**Kick-off memo: tracked robot with gripper arm, self-build kit**

Our dealers sell building kits to schools and clubs, and they ask for a robot that fetches things. We want a small tracked robot with a lifting arm and a gripper, which pupils of 10 to 14 build, program and take apart again. Plan for 2,000 a year.

**What it does**
- Carries 150 g. It takes objects that stand on the floor, from 50 mm tall, and raises them by at least 140 mm within 3 s.
- An open cup stays upright within 5 degrees all the way up.
- The jaws open to at least 110 mm at the tips, since pupils steer roughly.
- Drives at 0.4 m/s or more, turns on the spot and climbs a 10 degree ramp with its load.
- Does not tip forward with the load at any arm height.

**What it must fit**
- Our building system: holes on an 8 mm grid, M4 screws, 4 mm shafts.
- Our sensor leads (4P4C plugs) and the schools' USB-B leads.
- Two 18650 cells, 7.4 V, which dealers stock.
- The storage box: 420 mm long, 220 wide and 320 high, with the arm in any position.

**Limits**
- 1.6 kg at most with cells, so that a pupil can carry it.
- Dry classrooms, on tables and smooth floors.
- One switch stops every movement, also while a computer is plugged in.
- Hand tools only, and no soldering by pupils. Parts go through many builds, and dealers want few different spares.

**Money**
Dealers need a shelf price near 200 dollars. That leaves us 90 dollars to make one robot, with tooling spread over three years.

Processes and suppliers are open.

---

**What the load asks of arm and tracks**

The loaded robot weighs about 1.63 kg, or 16 N. On the ramp it needs 16 × sin 10° = 2.8 N, and I allow 2.3 N for track drag. Turning on the spot scrubs the tracks sideways and may ask more.

At the arm, the 150 g hangs beyond a gripper that I estimate at 175 g. The fingers must come down to about 35 mm above the floor and rise 140 mm from there.

**Two motors that don't fit side by side**

A 25 mm gearmotor with encoder is 63 mm long behind its face. Two in line need 126 mm, and there are 95 mm between the motor plates. Spreading the rails would spend the box's width. So the left track is driven at the front and the right one at the rear, and the right side is the left one turned round. Both sides then use the same pieces.

The tracks' straight lower runs are 149 mm long and 146 mm apart. At a friction of 0.6, a turn takes 0.6 × 16 × 0.149 / 4 = 0.36 N m, or 2.4 N per track. With drag that is 3.6 N, or 0.11 N m at each motor. The ramp needs 0.08. The 1:45 motor is rated at 0.1 and stalls at 0.35, so a turn briefly passes the rating. One turn of the wheel moves 10.5 links of 18.6 mm, which gives 0.63 m/s unloaded at 7.4 V.

The track motors are wound for 7.2 V. Wound for 9 V, like the lift motor, they would drive at only about 0.34 m/s with nearly empty cells. The lift motor has the same can and takes 1.8 A at stall, so the track motors would take 1.8 × 9 / 7.2 = 2.3 A, and the plugs of their leads are rated at 2. Their driver boards therefore hold them to 1.5 A. That leaves 0.35 × 1.5 / 2.3 = 0.23 N m, twice what a turn asks.

**Keeping the cup upright**

A single arm beam would need a driven wrist: a second servo at the far end, with its cost and weight. A parallelogram does it with one more beam. Two beams carry the load, a third runs 32 mm above them, and the gripper stays parallel to the tower.

The arm is 144 mm between pivots. From the lower stop at 25.9° below level to the limit switch at 41° above, it lifts 144 × (0.437 + 0.656) = 157 mm. At the same angles a 112 mm arm gives 122 mm, which is too little.

**Lifting through the 8 mm grid**

Level, gripper and load ask 0.325 × 9.81 × 0.144 = 0.46 N m, and the arm's own weight adds about 0.06. A standard servo holds 0.3 N m for long, so it can't drive the arm directly. A 50 rpm gearmotor with an 8-tooth pinion on a 56-tooth gear can. At module 1 their centres lie 32 mm apart, which is four steps of the grid.

The motor could break the teeth at a stop, so its bridge is held to 0.5 A. That gives 1.4 N m at the arm, and 1.4 / 0.028 = 50 N on a tooth. The acetal gear then sees an estimated 40 MPa and yields at 65. The small pinion sees up to about 55 MPa, so it is PA6 with 30% glass. Both figures are still to be tested.

Left open, these gears could nip a finger. A folded cover on the lift motor's plate boxes in the pinion, and the large gear dips into it from above. Its walls end 1 mm from the teeth, and the arm at its lower stop stays 7 mm clear of it. It is one more piece to make and stock.

**One gear for nine places**

The cost aim and the dealers' wish for few spares decide this. The same moulding lifts the arm and, in pairs, makes all four wheels. Beside its teeth it carries a pulley of 84 fine grooves, and two pulleys back to back drive the track. A link spans 8 grooves, but 5 1/3 gear teeth. The gear teeth therefore can't drive the track, and run free in two channels.

The drive wheel's hub has a 7.9 mm pilot that centres both gears. The motor's shaft passes the rail in a 4.8 mm hole, 0.4 mm clear all round, so only the gearbox guides it.

**Jaws from one servo**

The servo hangs through a bent plate with its output downward. It turns the left finger, and toothed roots at 24 mm centres turn the right one the opposite way. At 45° each, the padded tips stand 131 mm apart.

With a friction of 0.4 and a factor of two, each pad must press with 0.15 × 9.81 / 0.8 × 2 = 3.7 N. At the tips that is 3.7 × 0.0875 × 2 = 0.65 N m. The servo stalls at 0.9 but holds only 0.3 for long.

**Weight behind the tower**

The robot would tip over the tracks' foremost tread domes, about 70 mm ahead of the middle. With the arm level, a load at the tips pulls with 0.15 × 9.81 × 0.170 = 0.25 N m and the gripper with about 0.14. The battery stands on a shelf behind the tower, about 165 mm from that line. Its estimated 185 g hold back 0.30 N m there, against 0.10 above the controller. Everything behind the line holds back about 1.0 N m.

**Materials and processes at 2,000 a year**

The structure is about 130 cm³ of metal. In steel it would add more than 0.6 kg and break the mass limit, so it is aluminium, anodised for repeated building. Rails, uprights and arm beams are 10 × 4 mm bar in 6063, drilled on the grid. Trays, plates and the lift gears' cover are 5052 sheet, laser cut and folded, which needs no special tools at this volume. Fingers are milled from 6061.

Moulds go where numbers or shape pay for them: 18,000 gears and 104,000 TPU track links a year, spacers, pads, and the cases for controller and battery. The links' steel pins are cold headed.

Motors, servo, horn, cells, connectors and screws are bought.

**Wiring and the one switch**

The slide switch cuts the cells off from the 5 V converter and every motor. USB feeds only the logic, through a diode, so a plugged-in computer can't move a motor. Six-wire leads join the track motors to their driver boards, and a two-wire lead joins the lift motor to the main board. The leads outside the battery case are plugged and hang in free loops. The limit switch rides on the upper link. A line sensor is carried on the right upright, where it can't see the floor. To follow lines it needs a place close above the floor, which isn't drawn yet.

**Building it**

1. Join the rails by trays. Bolt on the tower with the lift motor.
2. String arm, link, collars and spacers on two shafts. Screw the cover round the lift gears, and close the shafts with the right upright.
3. Add the battery and the controller, then the track motors, wheels and tracks.
4. Add the line sensor and the servo's adapter, hang the gripper on its two shafts, and plug in the leads.

The cells come out from above after the battery's lid is freed with a hexagon key.

**Check against the memo**

Four changes that I ask for below are still missing from the model that follows: the stronger servo, the closer cover for the lift gears, the finger guard and the clips for the track motors' leads. They hold up the release.

- Load 150 g: missed for long carries, as the servo steadily holds only about 70 g at the tips. Short carries are to be tested, as the friction is assumed. The servo must give way to one of the same size that holds 0.65 N m for long; it costs more, and its current has to be checked against the 5 V converter and the 4P4C lead.
- Objects from 50 mm tall: met. The lowered fingers close 30 to 36 mm above the floor.
- Lift 140 mm: met, 157. Within 3 s: met by calculation, about 2.2 s, and 2.7 with nearly empty cells.
- Upright within 5°: to be tested. With the arm up, the two links are only 32 × cos 41° = 24 mm apart, so eight fits with 0.05 mm each give about 1°.
- Jaws 110 mm: met, 131.
- Speed 0.4 m/s: met by calculation, about 0.57 with drag at 7.4 V, and 0.45 with nearly empty cells at 6 V.
- Ramp and turning: to be tested, as track drag is assumed.
- No tipping: met at a standstill on estimated masses, about 2.6 to one with the arm level. Hard braking has still to be worked out; the program may have to slow the tracks gently.
- Grid, leads and cells: met, with holes 8 mm apart, M4 screws, 4 mm shafts, 4P4C jacks, a USB-B socket and two 18650 cells. Only motors and servo need M3 and M2.
- Box: met. 370 mm long with the arm level, 191 wide over the lift motor, 278 high at the upper stop.
- Mass 1.6 kg: not shown. 1.48 is estimated, only 8% less, so all pieces must be summed and the first robot weighed.
- Dry classrooms, tables and smooth floors: met for the dry, as nearly all aluminium is anodised and most steel plated. The treads' grip is to be tested on the ramp.
- One switch: met for the drives, which it cuts off from the cells while USB feeds only the logic. Whether the arm then stays up is open, as below.
- Hand tools, no soldering by pupils: met with screws, plugs and snaps, provided that boards and battery wiring come soldered. Wear over many builds: to be tested.
- 90 dollars: not costed, which must be done before release. The shared gear, the identical sides and the folded sheet serve it. The first two also keep the spares few.

Weak spots, which stay open:

- The arm has no brake; gearbox friction must hold it, loaded and level. If a test shows it sinking, it needs a brake or a worm gearbox.
- At the lower stop it presses on the controller's lid with (1.4 + 0.5) / 0.087 = 22 N. The program must run the last 15° slowly, because the current limit can't hold back the rotor's momentum.
- The drive wheels overhang on the gearboxes' own bushes. If these wear too fast in a running test, the shafts need an outer bearing.
- The lift gears' cover leaves slots of up to 8 mm beside the large gear. They are narrower than a pupil's finger, but let in a pencil or hair, so the cover must close in on the gear's sides.
- The lowered arm stops 7 mm from the cover's front corner and can squeeze a finger there. So near the pivot it presses with up to (1.4 + 0.5) / 0.016 = 119 N. A guard must keep fingers out of this gap, and isn't in the model yet. The building guide must also tell pupils to keep their hands off the moving arm.
- The track motors' leads dip to about 4 mm above the floor. They must be clipped up under the trays.

design.py (build123d, millimetres) builds the pieces and their assembly, and ends with product, the parts list, where each made piece names the folder of its shop programs. Its other words: bodies: what moves as one, the first standing still; joins: how the copies of a body hold; joints: a tree, each at 0 in the pose drawn; stops: copies that meet at the end of a range; loops: pins that close a linkage; couples: gears, screws, belts and cables; followers: pushed along until they touch; rolls: how it runs on the floor; cables: drawn only; order: each copy with the way it comes from, and how far; show: about six seconds of the product at work; along: threaded on before the wire is fixed; yearly: how many are made in a year; spec: the ratings, loads, sizes and flows of such a product; drives: what moves each axis; tools: tool points with their payload. Part 1 of 3:

FILE: design.py
"""Tracked kit robot with a lifting arm and a gripper. The gripper points to -y; the robot's left is +x."""
import math

from build123d import *


# The kit's system
PITCH, HOLE, BIG_HOLE, LEAD_IN = 8, 4.1, 8, 0.3
M4, M3, M2 = 4, 3, 2
BEAM_W, BEAM_T, BEAM_EDGE = 10, 4, 0.5
RAIL_HOLES, UPRIGHT_HOLES, ARM_HOLES = 23, 16, 19  # 186, 130 and 154 long
MOTOR_HOLE = 4.8  # a motor's shaft runs clear in it, and an M4 head or nut still seats on it (ISO 273 coarse)
SLOTTED_W, SLOTTED_T, BRACE_L, BATTERY_BEAM_L = 24, 8, 32, 80
SLOT_W, SLOT_DEPTH, GROOVE_W, GROOVE_DEPTH = 3.4, 5.5, 4, 0.5
PORT_D, PORT_TAPPED = 3.3, 7  # screw ports along the slotted beams
SHEET_T = 2  # also the inside radius of its bends
TRAY_W, TRAY_H, LONG_TRAY, SHORT_TRAY = 30, 10, 100, 68
TRAY_END_HOLE, TRAY_SIDE_HOLE, TRAY_SLOT_END = 6, 6.5, 5.5  # heights above the floor's outside
TRAY_RELIEF, TRAY_GAP = 0.5, 0.4
STRIP_D = 8.6
SHAFT_D, SHAFT_FLAT, LONG_SHAFT, SHORT_SHAFT = 4, 3.5, 80, 56
AXLE_L, AXLE_THREAD = 48, 18
COLLAR_D, COLLAR_L = 9, 7
SPACER_D, SPACER_BORE, SHORT_SPACER, LONG_SPACER = 7, 4.2, 3, 10
BUSH_D, BUSH_L, BUSH_FLANGE_D, BUSH_FLANGE_T = 7.9, 3, 10, 0.5  # pushed into its 8 mm seat by hand; what lies on its flange keeps it there
HEAD_AF, HEAD_H, NUT_H, THIN_NUT_H, LOCK_NUT_H, WASHER_T = 7, 2.8, 3.2, 2, 5, 0.8
PLAY = 0.05  # between the pieces that are strung on a shaft

# Gears
MODULE, GEAR_TEETH, PINION_TEETH, SHIFT, BACKLASH = 1, 56, 8, 0.3, 0.12
GEAR_T, GEAR_FACE, GEAR_WEB, ROOT_ROUND = 7, 3.5, (2, 4), 0.4
GEAR_PEG_D, GEAR_PEG_H, GEAR_PEG_CORE = 2.3, 2, 5  # two pegs clock a wheel's gears to each other
GEAR_DISH_R, GEAR_DISH = 12.2, 0.5  # the seat of screw heads, spacers and bush on the toothed side
GEAR_HUB_R, GEAR_RIM_R, GEAR_LOBE_R, GEAR_BOSS_R, GEAR_PIN_HOLE, GEAR_PIN_AT = 13.8, 24, 4.2, 3.6, 2.4, 4.6
GEAR_WINDOW, GEAR_RIB = ((15.6, 2.2), (19, 5), (21.6, 4)), 1  # corners on one side of a window: radius, across
PULLEY_TEETH, PULLEY_R, PULLEY_DEPTH, PULLEY_GROOVE = 84, 26.5, 1.3, (1.5, 0.7)  # the pinion's tips pass it by 0.35
PINION_L, PINION_END, PINION_TIP_D, PINION_GRIP, PINION_SEAT, PINION_HOLE = 15.2, 1.2, 10.3, 0.01, 7.5, 2.2
HUB_D, HUB_T, HUB_FLATS = 22, 6, 16
PILOT_D, PILOT_L, PILOT_ROOT, PILOT_LEAD = BUSH_D, 12.5, 0.4, 0.5  # the hub centres both gears by their bores

# Gearmotors: the 25 mm pattern, two M3 holes 17 apart round a 7 mm boss
MOTOR_D, GEARBOX_L, CAN_L, MOTOR_SCREWS, MOTOR_BOSS, MOTOR_SHAFT_L = 25, 23, 31, 17, 7, 21
ENCODER_GAP, ENCODER_SOCKET_R = 1, 16
PLATE_T, PLATE_R, PLATE_EAR, PLATE_EAR_R, PLATE_TOP, PLATE_FLANGE, PLATE_SINK = 2.5, 14, 16, 4.5, 26, 12, 5.6

# Tracks
WHEELBASE, RUN_LINKS, WRAP_LINKS, GROOVES_PER_LINK = 144, 8, 5, 8
LINK_W, LINK_R, KNUCKLES, KNUCKLE_PLAY = 26, 2.8, (3.2, 8.3), 0.25
LINK_HOLE_D, LINK_HOLE_Y, STUD_X, STUD_Y, STUD_D, STUD_H = 3.6, 6, 9.8, (2.8, 11.8), 4.6, 1.2
LUG_X, LUG_BASE, LUG_TIP, LUG_H = 10, (4.8, 6.8), (1.8, 1.6), 6.4
RACK_W, CHANNEL_W = 6.2, 4.2
# Half of a link's rack, from its middle and below its pins. The outer flanks drive; the inner ones are eased, so that the link swings on and off the wheel
RACK = [(0.17, 4.85), (0.7, 3.62), (1.28, 3.62), (1.93, 4.85), (2.25, 4.85), (2.68, 3.75), (3.26, 3.75), (4.02, 4.85), (4.27, 4.85), (4.65, 4), (5.15, 4), (5.8, 4.6), (6.1, 4.6), (6.15, LINK_R)]
PIN_D, PIN_L, PIN_HEAD_D, PIN_HEAD_H, PIN_TIGHT, PIN_FREE = 2, 26, 4, 1.4, 1.9, 2.2
PIN_KNURL = (-4.4, -0.5)  # under the head, where it bites into the first knuckle
LINK_ANGLE = 360 * GROOVES_PER_LINK / PULLEY_TEETH  # what one link takes of a wheel
WRAP = WRAP_LINKS * LINK_ANGLE / 2
PIN_R = WHEELBASE / (2 * RUN_LINKS * math.sin(math.radians(LINK_ANGLE / 2)) - 2 * math.cos(math.radians(WRAP)))
LINK_PITCH = 2 * PIN_R * math.sin(math.radians(LINK_ANGLE / 2))  # 18.6
PIN_HOLES = ((0, PIN_TIGHT), (LINK_PITCH - (PIN_FREE - PIN_D) / 2, PIN_FREE))  # the free hole is set back by its play, so the pulled track has no slack
LINK_MID_R = PIN_R * math.cos(math.radians(LINK_ANGLE / 2))
AXLE_Z = PIN_R * math.sin(math.radians(WRAP)) + LINK_R + STUD_H
RAIL_X = LONG_TRAY / 2
TRACK_X = RAIL_X + BEAM_T + THIN_NUT_H + LONG_SPACER + 2 * PLAY + BUSH_FLANGE_T - GEAR_DISH + GEAR_T
WHEEL_TURN = 17 * 360 / PULLEY_TEETH

# Frame and arm
FRONT_TRAY_Y, REAR_TRAY_Y = -16, 32
DECK_Z = AXLE_Z + TRAY_END_HOLE
TOWER_Z, TOWER_BACK = DECK_Z + TRAY_W / 2, REAR_TRAY_Y + TRAY_SIDE_HOLE
UPRIGHT_X, UPRIGHT_Y, UPRIGHT_Z = SHORT_TRAY / 2, TOWER_BACK - TRAY_END_HOLE, TOWER_Z - PITCH  # inner face, lowest hole
LIFT_MOTOR_Z, PIVOT_Z, LINK_Z = (UPRIGHT_Z + k * PITCH for k in (7, 11, 15))
RAIL_MOTOR_AT, UPRIGHT_MOTOR_AT = ((RAIL_HOLES - 1) * PITCH + WHEELBASE) / 2, LIFT_MOTOR_Z - UPRIGHT_Z  # from the beam's first hole
ARM_X, ARM_L, LINK_RISE = 3, (ARM_HOLES - 1) * PITCH, LINK_Z - PIVOT_Z
LIFT, LIFT_RANGE = 31, (-25.9, 46.5)  # above level, from stop to stop; a brace meets the limit switch's lever at 41
BRACES, TIE_R, LIMIT_AT = (56, 96), 2 * PITCH, 32  # along the arm
COVER_X, COVER_Y, COVER_Z = -24, (-9, 23), (-13, 14)  # the lift gears' cover, from the pinion's axis and the motor plate's inner face
COVER_TOPS, COVER_TAB, COVER_FLOOR = (3, 11), 11.5, 7.5  # its front and back walls end 1 from the gear; its floor ends short of a plate screw's head

# Wrist and gripper, from the lower wrist shaft
BRACKET_W, BRACKET_T, BRACKET_L, BRACKET_TOP, BRACKET_FLOOR, BRACKET_CORNER = 31, 3, 24, 36.5, -18.5, 3
POST_Y = -2 * PITCH
GRIP_W, GRIP_BACK, GRIP_FRONT, GRIP_TOP, GRIP_Z, GRIP_CORNER = 62, -20, -64, 5.5, -18.5, 2
GRIP_BEND = (GRIP_BACK - 2 * SHEET_T, GRIP_Z + SHEET_T)  # the centre of the servo plate's square bend
GRIP_ROWS = [BRACKET_FLOOR + PITCH / 2 + k * PITCH for k in range(3)]
SERVO_L, SERVO_W, SERVO_EARS, SERVO_EAR_T, SERVO_HOLES = 40.7, 19.7, 54.5, 2.5, (49.5, 10)  # the standard servo case
SERVO_UP, SERVO_DOWN, SERVO_AXIS, SERVO_BOSS, SPLINE_D, SPLINE_H, SPLINE_TEETH = 11.5, 27, 10.1, 1.6, 5.9, 4, 25
FINGER_X, FINGER_Y, FINGER_TOP, FINGER_T = 12, -41, -38, 6
SERVO_X, SERVO_WINDOW = FINGER_X + SERVO_AXIS - SERVO_L / 2, (SERVO_L + 0.6, SERVO_W + 0.6)
STANDOFF_L, STANDOFFS, FRONT_HOLES = 10, [(-16, -59), (0, -59)], [(16, -59), (24, -59)]
PIVOT_PLATE_R, HORN_D, HORN_T, HORN_SCREW_R, HORN_SCREW_ANGLE, HORN_HOLE = 4.5, 20, 4, 7, 45, 3.2  # the 25-tooth disc horn with a tall hub, four M3 on 14
FINGER_MODULE, FINGER_TEETH, FINGER_TOOTHED, FINGER_ROOT = 1.2, 20, (54, 216), 0.8
OPEN, OPEN_RANGE = 12.5, (0, 45)  # of each finger
# A finger's outline: forward from its pivot, and toward the other finger
FINGER_BACK = [(-7.5, -7.5), (-6, -11.5), (5.5, -17), (57.5, -14), (62.5, -12.5), (87.5, 2.4), (87.5, 9.2), (79, 9.2)]
PAD_SEAT, PAD_T, PAD_RIB_D, PAD_RIBS = [(79, 9.2), (52, -0.6), (27, 4)], 2.7, 1.4, 21
FINGER_BAR = [(27, 6.6), (10, 6.6), (7.5, 7.5)]
FINGER_WINDOW = [(-1, -11.9), (5.9, -15.3), (45, -13), (42, -2.8), (25, 2.2), (23, 4.2), (11.5, 3.8), (10, -3.5), (5.5, -9)]
FINGER_SLIT = [(47.6, -12.9), (57.2, -12.3), (61.8, -10.9), (85.8, 3.4), (85.8, 7.2), (60.8, -8.2), (47, -9.2)]
FINGER_KEYS, KEY_D, KEY_NECK = [(49.5, -4.6, 0), (57, -4.2, 6), (64, -2.4, 26), (70.5, 0.9, 30), (76.5, 4.3, 30)], 4, 2.4
FINGER_CORNER = 1.1

# Controller, from its middle at the height of its legs' holes
CASE_Z, DRAFT, SHUT_OFF = DECK_Z + TRAY_END_HOLE, 1, 3  # faces on which a mould's halves shut lean by SHUT_OFF
RIB_ROOT = 0.5  # the radius at the roots of ribs
SKIRT, SKIRT_Z, LEDGE, LEDGE_Z, BASE_WALL, BASE_FLOOR = (112.6, 76), 6, (107.6, 69.6), 19, 2, (16.5, 18.5)
RIM, RIM_Z, CASE_R, NOTCH, SKIRT_LIP = (104.6, 66.6), 23.5, 4, (70, 58), 1.5
LEG_X, LEG_T, LEG_W, LEG_FOOT = RAIL_X + SHEET_T, 2.5, (24, 36), -4.5
CLIP_Y, CLIP_W, CLIP_T, CLIP_REACH, CLIP_H, CLIP_ROOT, CATCH_PLAY = 24, 5, 1.1, 0.4, 2, 17.7, 0.2
CLIP_HOOK, CLIP_WINDOW, CLIP_GAP = RIM_Z + CATCH_PLAY, 2.2, CLIP_W + 2.6
BARB_W, BARB_Z, BARB_Y, CATCH_W, CATCH_Y, CATCH_FOOT = 20, (16.5, 18.3), 36.5, 32, (35.6, 37), 13.5
LID, LID_WALL, LID_TOP, LID_SHOULDERS, DOME_R, DOME_X = (108.4, 70.4), 1.7, 46.5, (32, 36.6), 13, 53.4
DOME_Y, DOME_EAVE, DOME_SLOPE, BAY_X = (-21, 29.6), 39.2, 7.4, (-30, 39)
LID_CORNER = 0.5  # inside the lid; a larger radius would thicken its corners and sink them
LID_GROOVES, LID_GROOVE_PITCH, LID_GROOVE_Y, LID_VENT_D, LID_PANEL = 10, 3.6, -12.5, 4.8, (68, 30, -7)
PCB_T, MAIN_BOARD, BOARD_R = 1.6, (101, 63), 2
HEADER_PITCH, HEADER_H, SOCKET_H, LOW_HEADER_H, LOW_SOCKET_H = 2.54, 2.5, 8.5, 1.5, 5
JACK, JACK_PITCH, JACK_FRONT, PORT_FRONT = (11.2, 14, 14.5), 12.7, -32.5, -33  # 4P4C
JACK_XS = [-21.6 + JACK_PITCH * k for k in range(4)]
JACK_PEGS, PEG_D, PEG_HOLE, PEG_L = [(s * 3.75, 3.9) for s in (-1, 1)], 3.1, 3.25, 3  # the jack's two locking pegs, from its mouth
FIN_T, FIN_DEPTH = 1.1, 7  # the lid's ribs between the jacks and between the motor ports, which back its catches
PORT_PLUG, PORT_PLUG_Z = (14, 9, 11.1), 0.6  # the body of a 3.5 mm screw plug with four poles
USB_X, SWITCH_X, BUTTON_AT, POWER_X, MOTOR_PORT_XS = 30.5, -36, (44.5, -26), -43, [-25.5 + 16.5 * k for k in range(5)]
POWER_PIN = 13.7  # from the socket's mouth to its rear leg
MODULE_ROWS, MODULE_BOARD, DRIVER_BOARD, RADIO_BOARD = 5 * HEADER_PITCH, (16.4, 14), (16.4, 21), (20, 18)
MODULE_AT = {"light": (-41, -11), "infrared": (-41, 4), "left": (-10, 13.5), "right": (7, 13.5), "sound": (24, 13.5), "spare": (41, 13.5), "radio": (40, -6)}
DRIVER_SOCKET_Y = DRIVER_BOARD[1] - MODULE_BOARD[1] / 2 - 0.5
CORE_AT, RING_BOARD, RING_ROWS, PROCESSOR_BOARD, PROCESSOR_ROWS = (0, -6), (42, 24), 15 * HEADER_PITCH, (33, 22), 7 * HEADER_PITCH
SENSOR_W, SENSOR_NOSE, SENSOR_R = 24, 34, 3
SENSOR_TAIL = {"Line board": 19.5, "Limit board": 14, "Adapter board": 19.5}  # from the first holes back to the edge and the jack's mouth
LIMIT_SWITCH_X, SERVO_SOCKET_X, REFLEX_X = 30.2, 31, 27.5  # from the first holes
SWITCH_LEGS, LEG_HOLE = [(-5.5, k * 2 * HEADER_PITCH) for k in (-1, 0, 1)], 1.2  # KW10: common, normally open, normally closed
RING_KEY = 3  # the pin that the ring's left header lacks, and the hole that is blocked in its socket

# Battery
SHELF, SHELF_T, SHELF_Y, SHELF_R = (88, 64), 3, 86.5, 3
BATTERY_BEAM_Z = TOWER_Z + PITCH
SHELF_Z = BATTERY_BEAM_Z + SLOTTED_T / 2
BATTERY_Y, BATTERY_L, BATTERY_W, BATTERY_FLAT, BATTERY_SEAM, BATTERY_H, BATTERY_WALL = 94.5, 96, 50, 35, 14, 31, 1.8
BATTERY_END_LEAN, BATTERY_SCREW_X, BATTERY_CATCH_Z, BATTERY_CATCH_W, BATTERY_BARB = 0.7, 20, 4.6, 8, 0.85
BATTERY_EDGE, STOP_Y, STOP_DEPTH, STOP_PLAY = 2, 13, 3, 0.15  # the lid's end stops reach into the holder
RELEASE_D, RELEASE_Z = 3, 9  # a hexagon key through this hole in the right end frees the lid; it lies under the seam
CONTACT_W, SEAT_Y, SEAT_REACH, PLUS_REACH = 6.6, 4.4, 1, 2.9  # ribs beside each contact; those at plus let only a cell's button through
CELL_D, CELL_L, CELL_X, CELL_Y, CELL_Z, CONTACT_GAP, RIB_T = 18.4, 65, -27, 10.5, 13, 2, 1.4  # 18650 cells
CRADLE_XS, OUTLET_X, OUTLET_Z, GUIDE_Y, CONTACT_PRESS = (-12, 30), -37, 14, 5.2, 0.4

UP = (Align.CENTER, Align.CENTER, Align.MIN)
DOWN = (Align.CENTER, Align.CENTER, Align.MAX)


def polar(r, degrees):
    return r * math.cos(math.radians(degrees)), r * math.sin(math.radians(degrees))


def gear_outline(module, teeth, shift=0, tip_d=None, first=0, round_root=0):
    """Involute teeth of 20 degrees, one of them at the angle first."""
    pitch_r, step = module * teeth / 2, 360 / teeth
    base_r, root_r = pitch_r * math.cos(math.radians(20)), pitch_r + module * (shift - 1.25)
    tip_r = tip_d / 2 if tip_d else pitch_r + module * (1 + shift)
    involute = lambda r: math.tan(math.acos(base_r / r)) - math.acos(base_r / r)
    thick = module * (math.pi / 2 + 2 * shift * math.tan(math.radians(20))) - BACKLASH
    half = lambda r: math.degrees(thick / (2 * pitch_r) + involute(pitch_r) - involute(max(r, base_r)))
    low_r = max(base_r, root_r + round_root)
    with BuildSketch() as outline:
        with BuildLine():
            for at in (first + k * step for k in range(teeth)):
                for side in (-1, 1):
                    ThreePointArc([polar(r, at + side * half(r)) for r in (low_r, (low_r + tip_r) / 2, tip_r)])
                Line(polar(tip_r, at - half(tip_r)), polar(tip_r, at + half(tip_r)))
                start, end = at + half(low_r), at + step - half(low_r)
                if round_root:
                    ThreePointArc(polar(low_r, start), polar(root_r + 0.1, at + step / 2), polar(low_r, end))
                elif low_r > root_r:
                    Polyline(polar(low_r, start), polar(root_r, start), polar(root_r, end), polar(low_r, end))
                else:
                    Line(polar(low_r, start), polar(low_r, end))
        make_face()
    return outline.sketch


def outline_of(points, corner=0):
    """A polygon that faces +z whichever way its points run."""
    area = sum(a[0] * b[1] - b[0] * a[1] for a, b in zip(points, [*points[1:], points[0]]))
    with BuildSketch() as outline:
        Polygon(*(points if area > 0 else points[::-1]), align=None)
        if corner:
            fillet(outline.vertices(), corner)
    return outline.sketch


def mirrored(points):
    """Half an outline and its image across the second axis."""
    return [*points, *[(-u, v) for u, v in reversed(points)]]


def flatted(d, across):
    """A round with one flat, toward +x."""
    with BuildSketch() as section:
        Circle(d / 2)
        with Locations((across - d / 2, 0)):
            Rectangle(d, d, align=(Align.MIN, Align.CENTER), mode=Mode.SUBTRACT)
    return section.sketch


def turned(points):
    """A solid of revolution about z from (radius, z) points."""
    with BuildPart() as solid:
        revolve(Plane.XZ * outline_of(points), Axis.Z)
    return solid.part


def block(xs, ys, zs):
    with BuildPart() as solid:
        with Locations((min(xs), min(ys), min(zs))):
            Box(*(max(v) - min(v) for v in (xs, ys, zs)), align=Align.MIN)
    return solid.part


def tapered(low, low_z, high, high_z, corner, at=(0, 0)):
    """A block with round corners between two rectangles."""
    with BuildPart() as solid:
        for size, z in ((low, low_z), (high, high_z)):
            with BuildSketch(Plane.XY.offset(z)):
                with Locations(at):
                    RectangleRounded(*size, corner)
        loft(ruled=True)
    return solid.part


def less(size, wall):
    return size[0] - 2 * wall, size[1] - 2 * wall


def lean(height, angle=DRAFT):
    return height * math.tan(math.radians(angle))


def square_edges(part, way=-1):
    """The edges at which two faces meet nearly square: hollow ones (-1), or those that stand out (1)."""
    sides = {}
    for face in part.faces():
        for edge in face.edges():
            sides.setdefault(edge, []).append((face.normal_at(edge @ 0.5), edge % 0.5))
    return ShapeList(edge for edge, (a, *b) in sides.items() if b and way * a[0].cross(b[0][0]).dot(a[1]) > 0.8)


# ---------------------------------------------------------------- beams and sheet metal
def motor_holes(holes, motor_at):
    """Where a motor's shaft passes, and the same place from the other end, so that the beam fits either way round."""
    return [(x, 0) for x in sorted((motor_at, (holes - 1) * PITCH - motor_at))]


def beam(holes, motor_at=None):
    length = (holes - 1) * PITCH + BEAM_W
    with BuildPart() as part:
        with BuildSketch(Plane.YZ.offset(-BEAM_W / 2)):
            RectangleRounded(BEAM_W, BEAM_T, BEAM_EDGE)
        extrude(amount=length)
        with BuildSketch():
            SlotCenterPoint(((holes - 1) * PITCH / 2, 0), (0, 0), BEAM_W + 0.02)
        extrude(amount=BEAM_T, both=True, mode=Mode.INTERSECT)
        with Locations([(k * PITCH, 0) for k in range(holes)]):
            Hole(HOLE / 2)
        if motor_at:
            with Locations(motor_holes(holes, motor_at)):
                Hole(MOTOR_HOLE / 2)
        chamfer([e for e in part.edges().filter_by(GeomType.CIRCLE) if abs(e.radius - HOLE / 2) < 0.01], LEAD_IN)
    return part.part


def make_rail():
    return beam(RAIL_HOLES, RAIL_MOTOR_AT)


def make_upright():
    return beam(UPRIGHT_HOLES, UPRIGHT_MOTOR_AT)


def make_arm_beam():
    return beam(ARM_HOLES)


def slotted_section():
    w, t = SLOTTED_W / 2, SLOTTED_T / 2
    return outline_of(mirrored([(SLOT_W / 2, SLOT_DEPTH - t), (SLOT_W / 2, -t), (w, -t), (w, t), (GROOVE_W / 2, t), (GROOVE_W / 2, t - GROOVE_DEPTH)]), 0.2)


def slotted_holes(length):
    return [(PITCH / 2 + k * PITCH, y) for k in range(length // PITCH) for y in (-PITCH, PITCH)]


def slotted_beam(length):
    with BuildPart() as part:
        extrude(Plane.YZ * slotted_section(), amount=length)
        for start, depth, d in ((0, length, PORT_D), (0, PORT_TAPPED, M4), (length - PORT_TAPPED, PORT_TAPPED, M4)):
            with BuildSketch(Plane.YZ.offset(start)):
                with GridLocations(2 * PITCH, 0, 2, 1):
                    Circle(d / 2)
            extrude(amount=depth, mode=Mode.SUBTRACT)
        with Locations(slotted_holes(length)):
            Hole(HOLE / 2)
    return part.part


def make_brace():
    return slotted_beam(BRACE_L)


def make_battery_beam():
    return slotted_beam(BATTERY_BEAM_L)


def bend_section(edge, rise, t, start):
    """A sheet of thickness t that runs from start to edge and turns up there to the height rise."""
    with BuildSketch() as section:
        Polygon((start, 0), (edge, 0), (edge, rise), (edge - t, rise), (edge - t, t), (start, t), align=None)
        for corner, r in (((edge, 0, 0), 2 * t), ((edge - t, t, 0), t)):
            fillet(section.vertices().sort_by_distance(corner)[0], r)
    return section.sketch


def tray_pattern(length):
    """Along a tray: where its slots, large holes, small holes and tapped holes are. The floor is."""
    odd = [s * x for x in range(PITCH, length // 2 - PITCH, 2 * PITCH) for s in (-1, 1)]
    slots = [x for x in odd if abs(x) > PITCH]
    tapped = [x for x in slots if x > 0 and length == LONG_TRAY]
    return slots, [x + PITCH for x in sorted(odd)[:-1]], [x for x in odd if x not in tapped], tapped


def tray(length):
    slots, large, small, tapped = tray_pattern(length)
    bend, stop = 2 * SHEET_T, 2 * SHEET_T + TRAY_RELIEF
    with BuildPart() as part:
        Box(length - 2 * stop, TRAY_W - 2 * stop, SHEET_T, align=UP)
        for turn in (0, 180):
            extrude(Rot(0, 0, turn) * (Plane.YZ * bend_section(TRAY_W / 2, TRAY_H, SHEET_T, 0)), amount=length / 2 - stop, both=True)
            extrude(Rot(0, 0, turn) * (Plane.XZ * bend_section(length / 2, TRAY_H, SHEET_T, 0)), amount=TRAY_W / 2 - stop, both=True)
        with Locations((0, 0, bend)):
            with GridLocations(0, TRAY_W - SHEET_T, 1, 2):
                Box(length, SHEET_T, TRAY_H - bend, align=UP)
            with GridLocations(length - SHEET_T, 0, 2, 1):
                Box(SHEET_T, TRAY_W - 2 * (SHEET_T + TRAY_GAP), TRAY_H - bend, align=UP)
        with BuildSketch():
            for xs, d in ((large, BIG_HOLE), (small, HOLE), (tapped, M4)):
                for x in xs:
                    with Locations((x, 0)):
                        Circle(d / 2)
            with GridLocations(2 * PITCH, 2 * PITCH, 2, 2):
                Circle(HOLE / 2)
            with Locations([(x, s * (PITCH + TRAY_W / 4)) for x in slots for s in (-1, 1)]):
                SlotCenterToCenter(TRAY_W / 2, HOLE, rotation=90)
        extrude(amount=TRAY_SLOT_END, mode=Mode.SUBTRACT)
        with BuildSketch(Plane.XZ):
            with Locations([(x, TRAY_SLOT_END) for x in slots], [(x, TRAY_SIDE_HOLE) for x in (-PITCH, PITCH)]):
                Circle(HOLE / 2)
        extrude(amount=TRAY_W, both=True, mode=Mode.SUBTRACT)
        with BuildSketch(Plane.YZ):
            with Locations([(y, TRAY_END_HOLE) for y in (-PITCH, 0, PITCH)]):
                Circle(M4 / 2)
        extrude(amount=length, both=True, mode=Mode.SUBTRACT)
    return part.part


def make_long_tray():
    return tray(LONG_TRAY)


def make_short_tray():
    return tray(SHORT_TRAY)


def make_strip():
    with BuildPart() as part:
        with BuildSketch() as outline:
            with GridLocations(PITCH, 0, 3, 1):
                Circle(STRIP_D / 2)
            fillet([v for v in outline.vertices() if abs(v.Y) > 0.1], 1)
            with GridLocations(PITCH, 0, 3, 1):
                Circle(HOLE / 2, mode=Mode.SUBTRACT)
        extrude(amount=SHEET_T)
    return part.part


def motor_plate_outline(top):
    with BuildSketch() as outline:
        Circle(PLATE_R)
        Rectangle(2 * PLATE_R, top, align=(Align.CENTER, Align.MIN))
        SlotCenterToCenter(2 * PLATE_EAR, 2 * PLATE_EAR_R)
        fillet([v for v in outline.vertices() if abs(abs(v.Y) - PLATE_EAR_R) < 0.01 and abs(v.X) < PLATE_R + 0.1], 1.5)
    return outline.sketch


def make_motor_plate():
    """The motor stands on its underside; the flange rises away from it."""
    flat = PLATE_TOP - 2 * PLATE_T
    with BuildPart() as part:
        extrude(motor_plate_outline(flat), amount=PLATE_T)
        extrude(Plane.YZ * bend_section(PLATE_TOP, PLATE_FLANGE, PLATE_T, flat - 1), amount=PLATE_R, both=True)
        with Locations((0, 0, PLATE_T)):
            Hole(MOTOR_BOSS / 2 + 0.1)
            with GridLocations(2 * PLATE_EAR, 0, 2, 1):
                Hole(M4 / 2)
            with GridLocations(0, MOTOR_SCREWS, 1, 2):
                CounterSinkHole(M3 / 2 + 0.1, PLATE_SINK / 2, counter_sink_angle=90)
            with Locations([(x, 2 * PITCH) for x in (-PITCH, 0, PITCH)]):
                Hole(HOLE / 2)
        with BuildSketch(Plane.XZ.offset(-PLATE_TOP)):
            with Locations([(x, PITCH) for x in (-PITCH, 0, PITCH)]):
                Circle(HOLE / 2)
        extrude(amount=PLATE_T, mode=Mode.SUBTRACT)
    return part.part


def make_gear_cover():
    """A box round the lift pinion, into which the gear dips from above; its tab lies on the motor plate."""
    x, (front, back), (low, high) = COVER_X, COVER_Y, COVER_Z
    bend, middle = 2 * SHEET_T, (front + back) / 2
    reach = (back - front) / 2 - bend
    with BuildPart() as part:
        with BuildSketch(Plane.XY.offset(low)):
            with Locations((x / 2, middle)):
                RectangleRounded(-x, back - front, bend)
                RectangleRounded(-x - 2 * SHEET_T, back - front - 2 * SHEET_T, SHEET_T, mode=Mode.SUBTRACT)
        extrude(amount=high - low)
        add(block((-bend - 0.5, 1), (front - 1, COVER_TAB), (low - 1, high + 1)), mode=Mode.SUBTRACT)  # open toward the upright
        for ys, top in zip(((front - 1, 0), (0, back + 1)), COVER_TOPS):
            add(block((x + bend, -bend), ys, (top, high + 1)), mode=Mode.SUBTRACT)
        add(block((x - 1, x + bend), (middle - reach, middle + reach), (low - 1, low + bend)), mode=Mode.SUBTRACT)
        floor = Plane.XZ * bend_section(-x, 3 * SHEET_T, SHEET_T, COVER_FLOOR)
        extrude(Pos(0, middle, low) * Rot(0, 0, 180) * floor, amount=reach - TRAY_RELIEF, both=True)
        with BuildSketch(Plane.YZ):
            with Locations((2 * PITCH, -PITCH), (2 * PITCH, PITCH)):
                Circle(M4 / 2)
        extrude(amount=SHEET_T, both=True, mode=Mode.SUBTRACT)
    return part.part


def bracket_holes():
    """In the wrist bracket's cheeks: y, z, diameter."""
    return [(-i * PITCH, k * PITCH, BIG_HOLE if i == 1 and k % 2 else HOLE) for i in range(3) for k in range(-2, 5)]


def make_wrist_bracket():
    foot, middle = BRACKET_FLOOR - BRACKET_T, -PITCH
    with BuildPart() as part:
        with BuildSketch(Plane.YZ) as cheek:
            with Locations((middle, foot)):
                Rectangle(BRACKET_L, BRACKET_TOP - foot, align=(Align.CENTER, Align.MIN))
            fillet(cheek.vertices().group_by(Axis.Y)[-1], BRACKET_CORNER)
            for y, z, d in bracket_holes():
                with Locations((y, z)):
                    Circle(d / 2, mode=Mode.SUBTRACT)
        extrude(amount=BRACKET_W / 2, both=True)
        chamfer([edge for face in part.faces().filter_by(Plane.YZ) for hole in face.inner_wires() for edge in hole.edges()], LEAD_IN)
        with Locations((0, middle, BRACKET_FLOOR)):
            Box(BRACKET_W - 2 * BRACKET_T, BRACKET_L, 2 * BRACKET_TOP, align=UP, mode=Mode.SUBTRACT)
            with GridLocations(2 * PITCH, 2 * PITCH, 2, 2):
                Hole(HOLE / 2, BRACKET_T)
    return part.part


def servo_screws():
    return [(SERVO_X + i * SERVO_HOLES[0] / 2, FINGER_Y + k * SERVO_HOLES[1] / 2) for i in (-1, 1) for k in (-1, 1)]


def make_servo_plate():
    with BuildPart() as part:
        with BuildSketch(Plane.YZ):
            with BuildLine():
                bend = CenterArc(GRIP_BEND, 1.5 * SHEET_T, 0, -90)
                Line((GRIP_BACK - SHEET_T / 2, GRIP_TOP), bend @ 0)
                PolarLine(bend @ 1, GRIP_BEND[0] - GRIP_FRONT, 180)
            trace(line_width=SHEET_T)
        extrude(amount=GRIP_W / 2, both=True)
        corners = part.edges().filter_by(lambda edge: abs(edge.length - SHEET_T) < 0.01)
        fillet(corners.group_by(Axis.Y)[0] + corners.group_by(Axis.Z)[-1], GRIP_CORNER)
        with BuildSketch(Plane.XY.offset(GRIP_Z - SHEET_T)):
            with Locations((SERVO_X, FINGER_Y)):
                RectangleRounded(*SERVO_WINDOW, 1)
            with Locations(servo_screws()):
                Circle(M4 / 2)
            with Locations(STANDOFFS + FRONT_HOLES):
                Circle(HOLE / 2)
        extrude(amount=SHEET_T, mode=Mode.SUBTRACT)
        with BuildSketch(Plane.XZ.offset(-GRIP_BACK)):
            with Locations([(k * PITCH, z) for k in range(-3, 4) for z in GRIP_ROWS]):
                Circle(HOLE / 2)
        extrude(amount=SHEET_T + 0.1, mode=Mode.SUBTRACT)
    return part.part


def make_pivot_plate():
    holes = [*STANDOFFS, (-FINGER_X, FINGER_Y)]
    with BuildPart() as part:
        with BuildSketch():
            add(outline_of(holes))
            offset(amount=PIVOT_PLATE_R)
            with Locations(holes):
                Circle(HOLE / 2, mode=Mode.SUBTRACT)
        extrude(amount=SHEET_T)
    return part.part


def make_battery_shelf():
    with BuildPart() as part:
        with BuildSketch():
            RectangleRounded(*SHELF, SHELF_R)
            with Locations([(k * PITCH, y) for k in range(-4, 5) for y in (PITCH / 2 - SHELF[1] / 2, 1.5 * PITCH - SHELF[1] / 2)]):
                Circle(HOLE / 2, mode=Mode.SUBTRACT)
            with Locations([(s * (SHELF[0] - PITCH) / 2, (k + 0.5) * PITCH) for k in range(-4, 4) for s in (-1, 1)]):
                Circle(HOLE / 2, mode=Mode.SUBTRACT)
            with Locations([(s * BATTERY_SCREW_X, BATTERY_Y - SHELF_Y) for s in (-1, 1)]):
                Circle(HOLE / 2, mode=Mode.SUBTRACT)
        extrude(amount=SHELF_T)
    return part.part


# ---------------------------------------------------------------- fingers
def finger(first_tooth):
    root_r = FINGER_MODULE * (FINGER_TEETH / 2 - 1.25) + 0.1
    with BuildPart() as part:
        with BuildSketch() as outline:
            add(gear_outline(FINGER_MODULE, FINGER_TEETH, first=first_tooth, round_root=FINGER_ROOT))
            add(outline_of([(0, 0), *(polar(3 * root_r, a) for a in range(FINGER_TOOTHED[0], FINGER_TOOTHED[1] + 1, 27))]), mode=Mode.INTERSECT)
            Circle(root_r - 0.05)
            with BuildLine():
                Polyline(PAD_SEAT[-1], *FINGER_BAR, *FINGER_BACK)
                ThreePointArc(PAD_SEAT)
            make_face()
            add(outline_of(FINGER_WINDOW, FINGER_CORNER), mode=Mode.SUBTRACT)
            add(outline_of(FINGER_SLIT, FINGER_CORNER), mode=Mode.SUBTRACT)
            for x, y, slant in FINGER_KEYS:
                with Locations(Location((x, y), slant)):
                    Circle(KEY_D / 2, mode=Mode.SUBTRACT)
                    Rectangle(KEY_NECK, 5.4 if slant < 10 else 4.2, align=(Align.CENTER, Align.MAX), mode=Mode.SUBTRACT)
            Circle(BIG_HOLE / 2, mode=Mode.SUBTRACT)
            with PolarLocations(HORN_SCREW_R, 2, HORN_SCREW_ANGLE):
                Circle(HORN_HOLE / 2, mode=Mode.SUBTRACT)
        extrude(amount=FINGER_T, dir=(0, 0, 1))
    return part.part


def make_left_finger():
    return finger(90)


def make_right_finger():
    return finger(90 + 180 / FINGER_TEETH)


def make_pad():
    tip = FINGER_BACK[-2]
    with BuildPart() as part:
        with BuildSketch():
            with BuildLine():
                ThreePointArc(PAD_SEAT)
                face = ThreePointArc([(x, y + PAD_T) for x, y in PAD_SEAT])
                Polyline(PAD_SEAT[0], tip, (tip[0], tip[1] + PAD_T), face @ 0)
                Line(PAD_SEAT[-1], face @ 1)
            make_face()
            with Locations([face @ ((k + 0.5) / PAD_RIBS) for k in range(PAD_RIBS)], [(tip[0] - x, tip[1] + PAD_T) for x in (2, 4.5, 7)]):
                Circle(PAD_RIB_D / 2, mode=Mode.SUBTRACT)
        extrude(amount=FINGER_T, dir=(0, 0, 1))
    return part.part


# ---------------------------------------------------------------- gears, tracks and shafts
GEAR_PEGS = [(s * GEAR_PIN_AT, s * GEAR_PIN_AT) for s in (-1, 1)]


def make_gear():
    """A spur gear with a fine pulley behind it: one lifts the arm, two make a wheel."""
    window = outline_of([(r, a) for a, r in mirrored([(a, r) for r, a in GEAR_WINDOW])], 0.8)
    with BuildSketch() as recess:
        Circle(GEAR_RIM_R)
        Circle(GEAR_HUB_R, mode=Mode.SUBTRACT)
        for turn in (0, 90):
            SlotCenterToCenter(4 * PITCH, 2 * GEAR_LOBE_R, rotation=turn, mode=Mode.SUBTRACT)
        with GridLocations(2 * PITCH, 2 * PITCH, 2, 2):
            Circle(GEAR_BOSS_R, mode=Mode.SUBTRACT)
        with PolarLocations(GEAR_RIM_R + 2.2, 4):
            Circle(GEAR_LOBE_R, mode=Mode.SUBTRACT)
    with BuildPart() as part:
        extrude(gear_outline(MODULE, GEAR_TEETH, -SHIFT, round_root=ROOT_ROUND), amount=GEAR_FACE, dir=(0, 0, 1))
        with BuildSketch(Plane.XY.offset(GEAR_FACE)):
            Circle(PULLEY_R)
            with PolarLocations(PULLEY_R, PULLEY_TEETH):
                add(outline_of([(r, a) for a, r in mirrored([(PULLEY_GROOVE[1] / 2, -PULLEY_DEPTH), (PULLEY_GROOVE[0] / 2, 0.01)])]), mode=Mode.SUBTRACT)
        extrude(amount=GEAR_T - GEAR_FACE)
        extrude(recess.sketch, amount=GEAR_WEB[0], mode=Mode.SUBTRACT)
        Cone(GEAR_DISH_R + 0.1, GEAR_DISH_R, GEAR_DISH, align=UP, mode=Mode.SUBTRACT)
        extrude(Pos(0, 0, GEAR_WEB[1]) * recess.sketch, amount=GEAR_T, mode=Mode.SUBTRACT)
        with BuildSketch(Plane.XY.offset(GEAR_WEB[1])):
            with PolarLocations(0, 4, 45):
                add(window)
            offset(amount=GEAR_RIB)
        extrude(amount=GEAR_T - GEAR_WEB[1] - GEAR_RIB)
        with BuildSketch():
            Circle(BIG_HOLE / 2)
            with PolarLocations(0, 4, 45):
                add(window)
            with PolarLocations(PITCH, 4), Locations((0, 0), (PITCH, 0), (0, PITCH)):
                Circle(HOLE / 2)
            with Locations([(x, -y) for x, y in GEAR_PEGS]):
                Circle(GEAR_PIN_HOLE / 2)
        extrude(amount=GEAR_T, mode=Mode.SUBTRACT)
        with Locations([(*at, GEAR_T) for at in GEAR_PEGS]):
            Cylinder(GEAR_PEG_D / 2, GEAR_PEG_H, align=UP)
        chamfer(part.edges().group_by(Axis.Z)[-1], LEAD_IN)
        with Locations(GEAR_PEGS):
            Cylinder(GEAR_PIN_HOLE / 2, GEAR_PEG_CORE, align=UP, mode=Mode.SUBTRACT)
    return part.part


def make_pinion():
    with BuildPart() as part:
        extrude(gear_outline(MODULE, PINION_TEETH, SHIFT, PINION_TIP_D, round_root=ROOT_ROUND), amount=PINION_L, dir=(0, 0, 1))
        # Under the mesh the bore has no draft, and lightly grips the motor's shaft and its flat; only its mouth is drafted
        mouth = PINION_L - PINION_END - PINION_SEAT
        bore = Pos(0, 0, mouth) * flatted(SHAFT_D - PINION_GRIP, SHAFT_FLAT - PINION_GRIP)
        extrude(bore, amount=PINION_SEAT, dir=(0, 0, 1), mode=Mode.SUBTRACT)
        extrude(bore, amount=mouth, dir=(0, 0, -1), taper=-0.6 * DRAFT, mode=Mode.SUBTRACT)
        chamfer(part.faces().sort_by(Axis.Z)[0].inner_wires()[0].edges(), LEAD_IN)
        Hole(PINION_HOLE / 2)
    return part.part


def make_track_link():
    """Three knuckles at y = 0 grip the pin, two at the other end turn on the next; the tread is +z."""
    inner, outer, mid = *KNUCKLES, LINK_PITCH / 2
    reach = LINK_R + 0.3
    with BuildPart() as part:
        with BuildSketch(Plane.YZ):
            SlotCenterPoint((mid, 0), (0, 0), 2 * LINK_R)
        extrude(amount=LINK_W / 2, both=True)
        with GridLocations(inner + outer, 0, 2, 1):
            Box(outer - inner + KNUCKLE_PLAY, 2 * reach, 2 * reach, mode=Mode.SUBTRACT)
        with Locations((0, LINK_PITCH)):
            Box(2 * inner + KNUCKLE_PLAY, 2 * reach, 2 * reach, mode=Mode.SUBTRACT)
            with GridLocations(2 * outer + LINK_W, 0, 2, 1):
                Box(LINK_W + KNUCKLE_PLAY, 2 * reach, 2 * reach, mode=Mode.SUBTRACT)
        # The rack runs in the wheel's pulleys, 8 grooves to a link. That is 5 1/3 gear teeth, so these can't drive, and run free in two channels
        with Locations([(s * (RACK_W + CHANNEL_W) / 2, mid, -LINK_MID_R) for s in (-1, 1)]):
            Cylinder(MODULE * (GEAR_TEETH / 2 + 1), CHANNEL_W, rotation=(0, 90, 0), mode=Mode.SUBTRACT)
        with BuildSketch(Plane.YZ):
            add(outline_of([(mid + y, -depth) for y, depth in mirrored(RACK)]))
        extrude(amount=RACK_W / 2 - 0.1, both=True)
        for side in (-1, 1):
            add(tapered(LUG_TIP, -LINK_R - LUG_H, LUG_BASE, -LINK_R, 0.5, (side * LUG_X, STUD_Y[1])))
        with BuildSketch(Plane.XZ):
            with BuildLine():
                TangentArc((0, LINK_R + STUD_H), (STUD_D / 2, LINK_R), tangent=(1, 0))
                Polyline((STUD_D / 2, LINK_R), (0, LINK_R), (0, LINK_R + STUD_H))
            make_face()
        dome = revolve(axis=Axis.Z, mode=Mode.PRIVATE)
        with Locations((0, STUD_Y[0]), (-STUD_X, STUD_Y[1]), (STUD_X, STUD_Y[1])):
            add(dome)
        with Locations((-STUD_X, LINK_HOLE_Y), (STUD_X, LINK_HOLE_Y)):
            Hole(LINK_HOLE_D / 2)
        for y, d in PIN_HOLES:
            with Locations((0, y)):
                Cylinder(d / 2, LINK_W, rotation=(0, 90, 0), mode=Mode.SUBTRACT)
    return part.part


def pin_profile():
    r, head = PIN_D / 2, PIN_HEAD_D / 2
    return [(0, -PIN_L), (r - LEAD_IN, -PIN_L), (r, LEAD_IN - PIN_L), (r, 0), (head, 0), (head, 0.4 * PIN_HEAD_H), (0.85 * head, 0.75 * PIN_HEAD_H), (0.6 * head, PIN_HEAD_H), (0, PIN_HEAD_H)]


def cross(span, width):
    a, b = span / 2, width / 2
    return mirrored([(b, -a), (b, -b), (a, -b), (a, b), (b, b), (b, a)])


PIN_CROSS, PIN_CROSS_DEPTH = cross(2, 0.55), 0.9


def make_track_pin():
    with BuildPart() as part:
        add(turned(pin_profile()))
        extrude(Pos(0, 0, PIN_HEAD_H) * outline_of(PIN_CROSS), amount=-PIN_CROSS_DEPTH, mode=Mode.SUBTRACT)
    return part.part


def ring(d, bore, length):
    with BuildPart() as part:
        Cylinder(d / 2, length, align=UP)
        if bore:
            Hole(bore / 2)
        chamfer(part.edges().filter_by(GeomType.CIRCLE), LEAD_IN)
    return part.part


HUB_X = TRACK_X - GEAR_T + GEAR_DISH - SHORT_SPACER - HUB_T
HUB_BORE = RAIL_X - PLATE_T + MOTOR_SHAFT_L - HUB_X  # the shaft's end stops at its floor, which sets the track's line
DRILL_POINT = HOLE / 2 * math.tan(math.radians(20))


def make_hub():
    r, pilot, bore, top = HUB_D / 2, PILOT_D / 2, HOLE / 2, HUB_T + PILOT_L
    with BuildPart() as part:
        add(turned([(0, HUB_BORE + DRILL_POINT), (bore, HUB_BORE), (bore, LEAD_IN), (bore + LEAD_IN, 0), (r - LEAD_IN, 0), (r, LEAD_IN), (r, HUB_T - LEAD_IN), (r - LEAD_IN, HUB_T),
                    (pilot, HUB_T), (pilot, top - PILOT_LEAD), (pilot - PILOT_LEAD, top), (0, top)]))
        fillet(part.edges().filter_by(GeomType.CIRCLE).filter_by_position(Axis.Z, HUB_T, HUB_T).sort_by(SortBy.RADIUS)[0], PILOT_ROOT)
        Box(HUB_FLATS, HUB_D + 1, top, align=UP, mode=Mode.INTERSECT)
        with GridLocations(0, 2 * PITCH, 1, 2):
            Hole(M4 / 2)
        with Locations(Plane.YZ * Pos(0, HUB_T / 2)):
            Cylinder(M4 / 2, HUB_D, align=UP, mode=Mode.SUBTRACT)
    return part.part


def make_collar():
    with BuildPart() as part:
        add(ring(COLLAR_D, HOLE, COLLAR_L))
        with Locations(Plane.YZ * Pos(0, COLLAR_L / 2)):
            Cylinder(M4 / 2, COLLAR_D, align=UP, mode=Mode.SUBTRACT)
    return part.part


def shaft(length):
    with BuildPart() as part:
        add(ring(SHAFT_D, 0, length))
        extrude(flatted(SHAFT_D + 0.02, SHAFT_FLAT + 0.01), amount=length, mode=Mode.INTERSECT)
    return part.part


def make_long_shaft():
    return shaft(LONG_SHAFT)


def make_short_shaft():
    return shaft(SHORT_SHAFT)


def make_axle():
    """Threaded M4 from z = 0 to AXLE_THREAD."""
    return ring(SHAFT_D, 0, AXLE_L)


def make_bush():
    with BuildPart() as part:
        Cylinder(BUSH_D / 2, BUSH_L, align=DOWN)
        chamfer(part.edges().sort_by(Axis.Z)[0], LEAD_IN)
        Cylinder(BUSH_FLANGE_D / 2, BUSH_FLANGE_T, align=UP)
        Hole(HOLE / 2)
        chamfer(part.edges().filter_by(GeomType.CIRCLE).group_by(SortBy.RADIUS)[0], LEAD_IN)
    return part.part


def spacer(length):
    draft, bore, outer = lean(length / 2), SPACER_BORE / 2, SPACER_D / 2
    half = [(bore + draft, LEAD_IN), (bore + draft + LEAD_IN, 0), (outer - draft, 0)]
    return turned([*half, (outer, length / 2), *[(r, length - z) for r, z in reversed(half)], (bore, length / 2)])

def make_short_spacer():
    return spacer(SHORT_SPACER)


def make_long_spacer():
    return spacer(LONG_SPACER)


# ---------------------------------------------------------------- controller case
BOARD_SEAT = less(MAIN_BOARD, -0.15)
CATCH_INSIDE = [(CATCH_Y[0], LEDGE_Z), (CATCH_Y[0] + 0.05, CATCH_FOOT + 2), (BARB_Y + 0.1, CATCH_FOOT)]


def at_clips(section):
    """A section in x and z at each of the four board clips, between sides that lean."""
    side = mirrored([(CLIP_W / 2 + lean(CLIP_HOOK - z, SHUT_OFF), z) for z in (0, RIM_Z + CLIP_H + 1)])
    with BuildPart() as clip:
        extrude(Plane.XZ * outline_of(section), amount=CLIP_W, both=True)
        extrude(Plane.YZ * outline_of(side), amount=SKIRT[0], mode=Mode.INTERSECT)
    return [Rot(0, 0, turn) * Pos(0, y) * clip.part for turn in (0, 180) for y in (-CLIP_Y, CLIP_Y)]


def base_clip_windows():
    """The room under each board clip's hook, open to the underside."""
    seat, low = BOARD_SEAT[0] / 2, BASE_FLOOR[0] - 1
    return at_clips([(seat - CLIP_WINDOW - lean(CLIP_HOOK - low, SHUT_OFF), low), (seat + lean(CLIP_HOOK - low), low), (seat, CLIP_HOOK), (seat - CLIP_WINDOW, CLIP_HOOK)])


def base_notch():
    return extrude(Plane.XZ * outline_of(mirrored([(NOTCH[0] / 2 + 0.6, SKIRT_Z - 1), (NOTCH[1] / 2, BASE_FLOOR[0])])), amount=SKIRT[1], both=True, mode=Mode.PRIVATE)


def base_leg_holes():
    with BuildPart() as holes:
        with BuildSketch(Plane.YZ.offset(LEG_X - 1)):
            with GridLocations(PITCH, 0, 3, 1):
                Circle(HOLE / 2)
        extrude(amount=SKIRT[0] / 2)
    return holes.part


def make_controller_base():
    with BuildPart() as leg:
        top, outer = BASE_FLOOR[0] + 1, LEG_X + LEG_T
        section = [(LEG_X + 0.04, LEG_FOOT), (outer - 0.04, LEG_FOOT), (outer + 0.04, 4.2), (SKIRT[0] / 2 - 0.3, SKIRT_Z), (LEDGE[0] / 2 - 0.5, top)]
        root = (LEG_X - 0.16, BASE_FLOOR[0])
        with BuildSketch(Plane.XZ) as profile:
            add(outline_of([*section, (LEG_X - BASE_WALL, top), (LEG_X - BASE_WALL, BASE_FLOOR[0]), root]))
            fillet(profile.vertices().sort_by_distance(root)[0], BASE_WALL / 2)
        extrude(amount=LEG_W[1], both=True)
        side = mirrored([(LEG_W[0] / 2, LEG_FOOT), (LEG_W[1] / 2, SKIRT_Z), (LEG_W[1] / 2 + 0.5, top + 2)])
        extrude(Plane.YZ * outline_of(side, 1.5), amount=SKIRT[0], mode=Mode.INTERSECT)
        add(base_leg_holes(), mode=Mode.SUBTRACT)
    rise = (BASE_FLOOR[0] - SKIRT_Z) / (LEDGE_Z - SKIRT_Z)
    under_floor = [a + (b - a) * rise for a, b in zip(SKIRT, LEDGE)]
    with BuildPart() as part:
        add([tapered(SKIRT, SKIRT_Z, LEDGE, LEDGE_Z, CASE_R), tapered(SKIRT, SKIRT_Z, less(SKIRT, lean(SKIRT_LIP)), SKIRT_Z + SKIRT_LIP, CASE_R)])
        add(tapered(less(SKIRT, BASE_WALL), SKIRT_Z, less(under_floor, BASE_WALL), BASE_FLOOR[0], CASE_R - BASE_WALL), mode=Mode.SUBTRACT)
        fillet(part.edges().filter_by_position(Axis.Z, BASE_FLOOR[0] - PLAY, BASE_FLOOR[0] + PLAY), BASE_WALL / 2)
        add(base_notch(), mode=Mode.SUBTRACT)
        for s, end in ((s, end) for s in (-1, 1) for end in (-1, 1)):  # a sunk panel in each foot
            panel = Plane(origin=(0, end * (SKIRT[1] / 2 - 1.3), SKIRT_Z + 2), x_dir=(1, 0, 0), z_dir=(0, end, 0.16))
            extrude(panel * outline_of([(s * x, -end * z) for x, z in ((NOTCH[0] / 2 + 1.5, 0), (LEDGE[0] / 2 - 4.5, 0), (LEDGE[0] / 2 - 4.2, 10.5), (NOTCH[1] / 2 + 2, 10.5))]), amount=3, dir=(0, end, 0.1), mode=Mode.SUBTRACT)
        add(tapered(RIM, LEDGE_Z, less(RIM, lean(RIM_Z - LEDGE_Z)), RIM_Z, CASE_R - 1.5))
        add(tapered(BOARD_SEAT, RIM_Z - PCB_T, BOARD_SEAT, RIM_Z, BOARD_R), mode=Mode.SUBTRACT)
        add(tapered(less(MAIN_BOARD, 0.8), BASE_FLOOR[1], less(MAIN_BOARD, 0.7), RIM_Z, BOARD_R), mode=Mode.SUBTRACT)
        fillet(part.faces().filter_by(Plane.XY).sort_by_distance((0, 0, BASE_FLOOR[1]))[0].edges(), BASE_WALL / 2)
        seat = BOARD_SEAT[0] / 2
        for at in ((s * (seat + 1), y) for s in (-1, 1) for y in (-CLIP_Y, CLIP_Y)):  # gaps in the rim, where the clips spring
            add(tapered((6, CLIP_GAP), LEDGE_Z, (6.2, CLIP_GAP + 0.2), RIM_Z, 0.2, at), mode=Mode.SUBTRACT)
            add(tapered((2.5, CLIP_GAP - 0.1), CLIP_ROOT, (2.6, CLIP_GAP), LEDGE_Z, 0.2, at), mode=Mode.SUBTRACT)
        nose, hook = MAIN_BOARD[0] / 2 - CLIP_REACH, CLIP_HOOK
        clip = [(seat, CLIP_ROOT), (seat + CLIP_T + 0.1, CLIP_ROOT), (seat + CLIP_T - 0.1, RIM_Z + CLIP_H), (seat + 0.2, RIM_Z + CLIP_H), (nose, hook + 0.35), (nose, hook), (seat, hook)]
        barb = [(LEDGE[1] / 2 - 1, BARB_Z[0]), (BARB_Y, BARB_Z[0]), (BARB_Y, BARB_Z[0] + 0.5), (LEDGE[1] / 2 - 1, LEDGE_Z)]
        for turn in (0, 180):
            add(Rot(0, 0, turn) * leg.part)
            extrude(Rot(0, 0, turn) * (Plane.YZ * outline_of(barb)), amount=BARB_W / 2, both=True)
        add(at_clips(clip))
        add(base_clip_windows(), mode=Mode.SUBTRACT)
    return part.part


def lid_body(wall, corner=0):
    """The lid's outside, or with a wall the room in it, whose corners are round."""
    top, eave, cut = LID_TOP - wall, DOME_EAVE - 0.4 * wall, DOME_SLOPE - 0.6 * wall
    front, back, x, r = DOME_Y[0] + wall, DOME_Y[1] - wall, DOME_X - wall, DOME_R - wall
    sides = tapered(less(LID, wall), LEDGE_Z, less(LID, wall + lean(LID_TOP + 1 - LEDGE_Z)), LID_TOP + 1, CASE_R + 0.3 - wall)
    with BuildPart() as dome:
        with BuildSketch(Plane.XZ) as arch:
            add(outline_of(mirrored([(x + lean(top - LEDGE_Z), LEDGE_Z), (x, top)])))
            fillet(arch.vertices().group_by(Axis.Y)[-1], r)
        extrude(amount=LID[1], both=True)
        side = [(front - 0.5, LEDGE_Z), (front, eave), (front + cut + 0.1, top + 0.1), (back - cut - 0.1, top + 0.1), (back, eave), (back + 0.5, LEDGE_Z)]
        extrude(Plane.YZ * outline_of(side, 2 * corner), amount=LID[0], both=True, mode=Mode.INTERSECT)
        if corner:
            fillet(square_edges(dome.part, 1).filter_by(lambda edge: edge.center().Z > LEDGE_Z + 1), corner)
    with BuildPart() as bay:  # over the jacks
        nose = wall - LID[1] / 2 + lean(DOME_EAVE - LEDGE_Z)
        extrude(Plane.YZ * outline_of([(nose - 2, LEDGE_Z), (nose - 2, eave - 2), (nose + cut, top), (0, top), (0, LEDGE_Z)]), amount=LID[0], both=True)
        left, right = BAY_X[0] + wall, BAY_X[1] - wall
        face = [(left - 0.5, LEDGE_Z), (left, eave), (left + cut + 0.1, top + 0.1), (right - cut - 0.1, top + 0.1), (right, eave), (right + 0.5, LEDGE_Z)]
        extrude(Plane.XZ * outline_of(face), amount=LID[1], both=True, mode=Mode.INTERSECT)
        add(sides, mode=Mode.INTERSECT)
        if corner:
            fillet(bay.edges().filter_by(lambda edge: edge.center().Z > LEDGE_Z + 1 and edge.center().Y < -1), corner)
    with BuildPart() as body:
        step = DOME_Y[1] - 6 + wall
        shoulders = [(-LID[1], LEDGE_Z), (-LID[1], LID_SHOULDERS[0] - wall), (step - 1, LID_SHOULDERS[0] - wall), (step, LID_SHOULDERS[1] - wall), (LID[1], LID_SHOULDERS[1] - wall), (LID[1], LEDGE_Z)]
        extrude(Plane.YZ * outline_of(shoulders), amount=LID[0], both=True)
        add(sides, mode=Mode.INTERSECT)
        if corner:
            fillet(square_edges(body.part, 1).filter_by(lambda edge: edge.center().Z > LEDGE_Z + 1), corner)
        add([dome.part, bay.part])
    return body.part


def lid_windows(end):
    """The openings toward the front (-1) or the back (1), as blocks that run out of the lid."""
    far, wall = end * LID[1], end * (LID[1] / 2 - 3)
    catch = block((-BARB_W / 2 - 0.3, BARB_W / 2 + 0.3), (far, end * CATCH_Y[0]), (BARB_Z[0] - CATCH_PLAY, LEDGE_Z))
    if end < 0:
        jacks = [block((x - 5.2, x + 5.2), (far, -LID[1] / 2 + DOME_SLOPE), (RIM_Z + 1, LID_TOP - 3.5)) for x in JACK_XS]
        return [catch, *jacks, block((USB_X - 5.6, USB_X + 5.6), (far, wall), (RIM_Z + 0.5, RIM_Z + 11.5)), block((SWITCH_X - 5, SWITCH_X + 4), (far, wall), (LEDGE_Z, RIM_Z + 6.3))]
    drivers = (MODULE_AT["left"][0] - 8, MODULE_AT["right"][0] + 8)
    ports = [block((x - 7.4, x + 7.4), (far, wall), (RIM_Z + 0.3, RIM_Z + PORT_PLUG_Z + PORT_PLUG[2] + 0.2)) for x in MOTOR_PORT_XS]
    return [catch, *ports, block((POWER_X - 5.2, POWER_X + 5.2), (far, wall), (RIM_Z + 1, LID_SHOULDERS[1] - LID_WALL)), block(drivers, (far, DOME_Y[1] - DOME_SLOPE), (LID_SHOULDERS[1], LID_TOP - 4.5))]
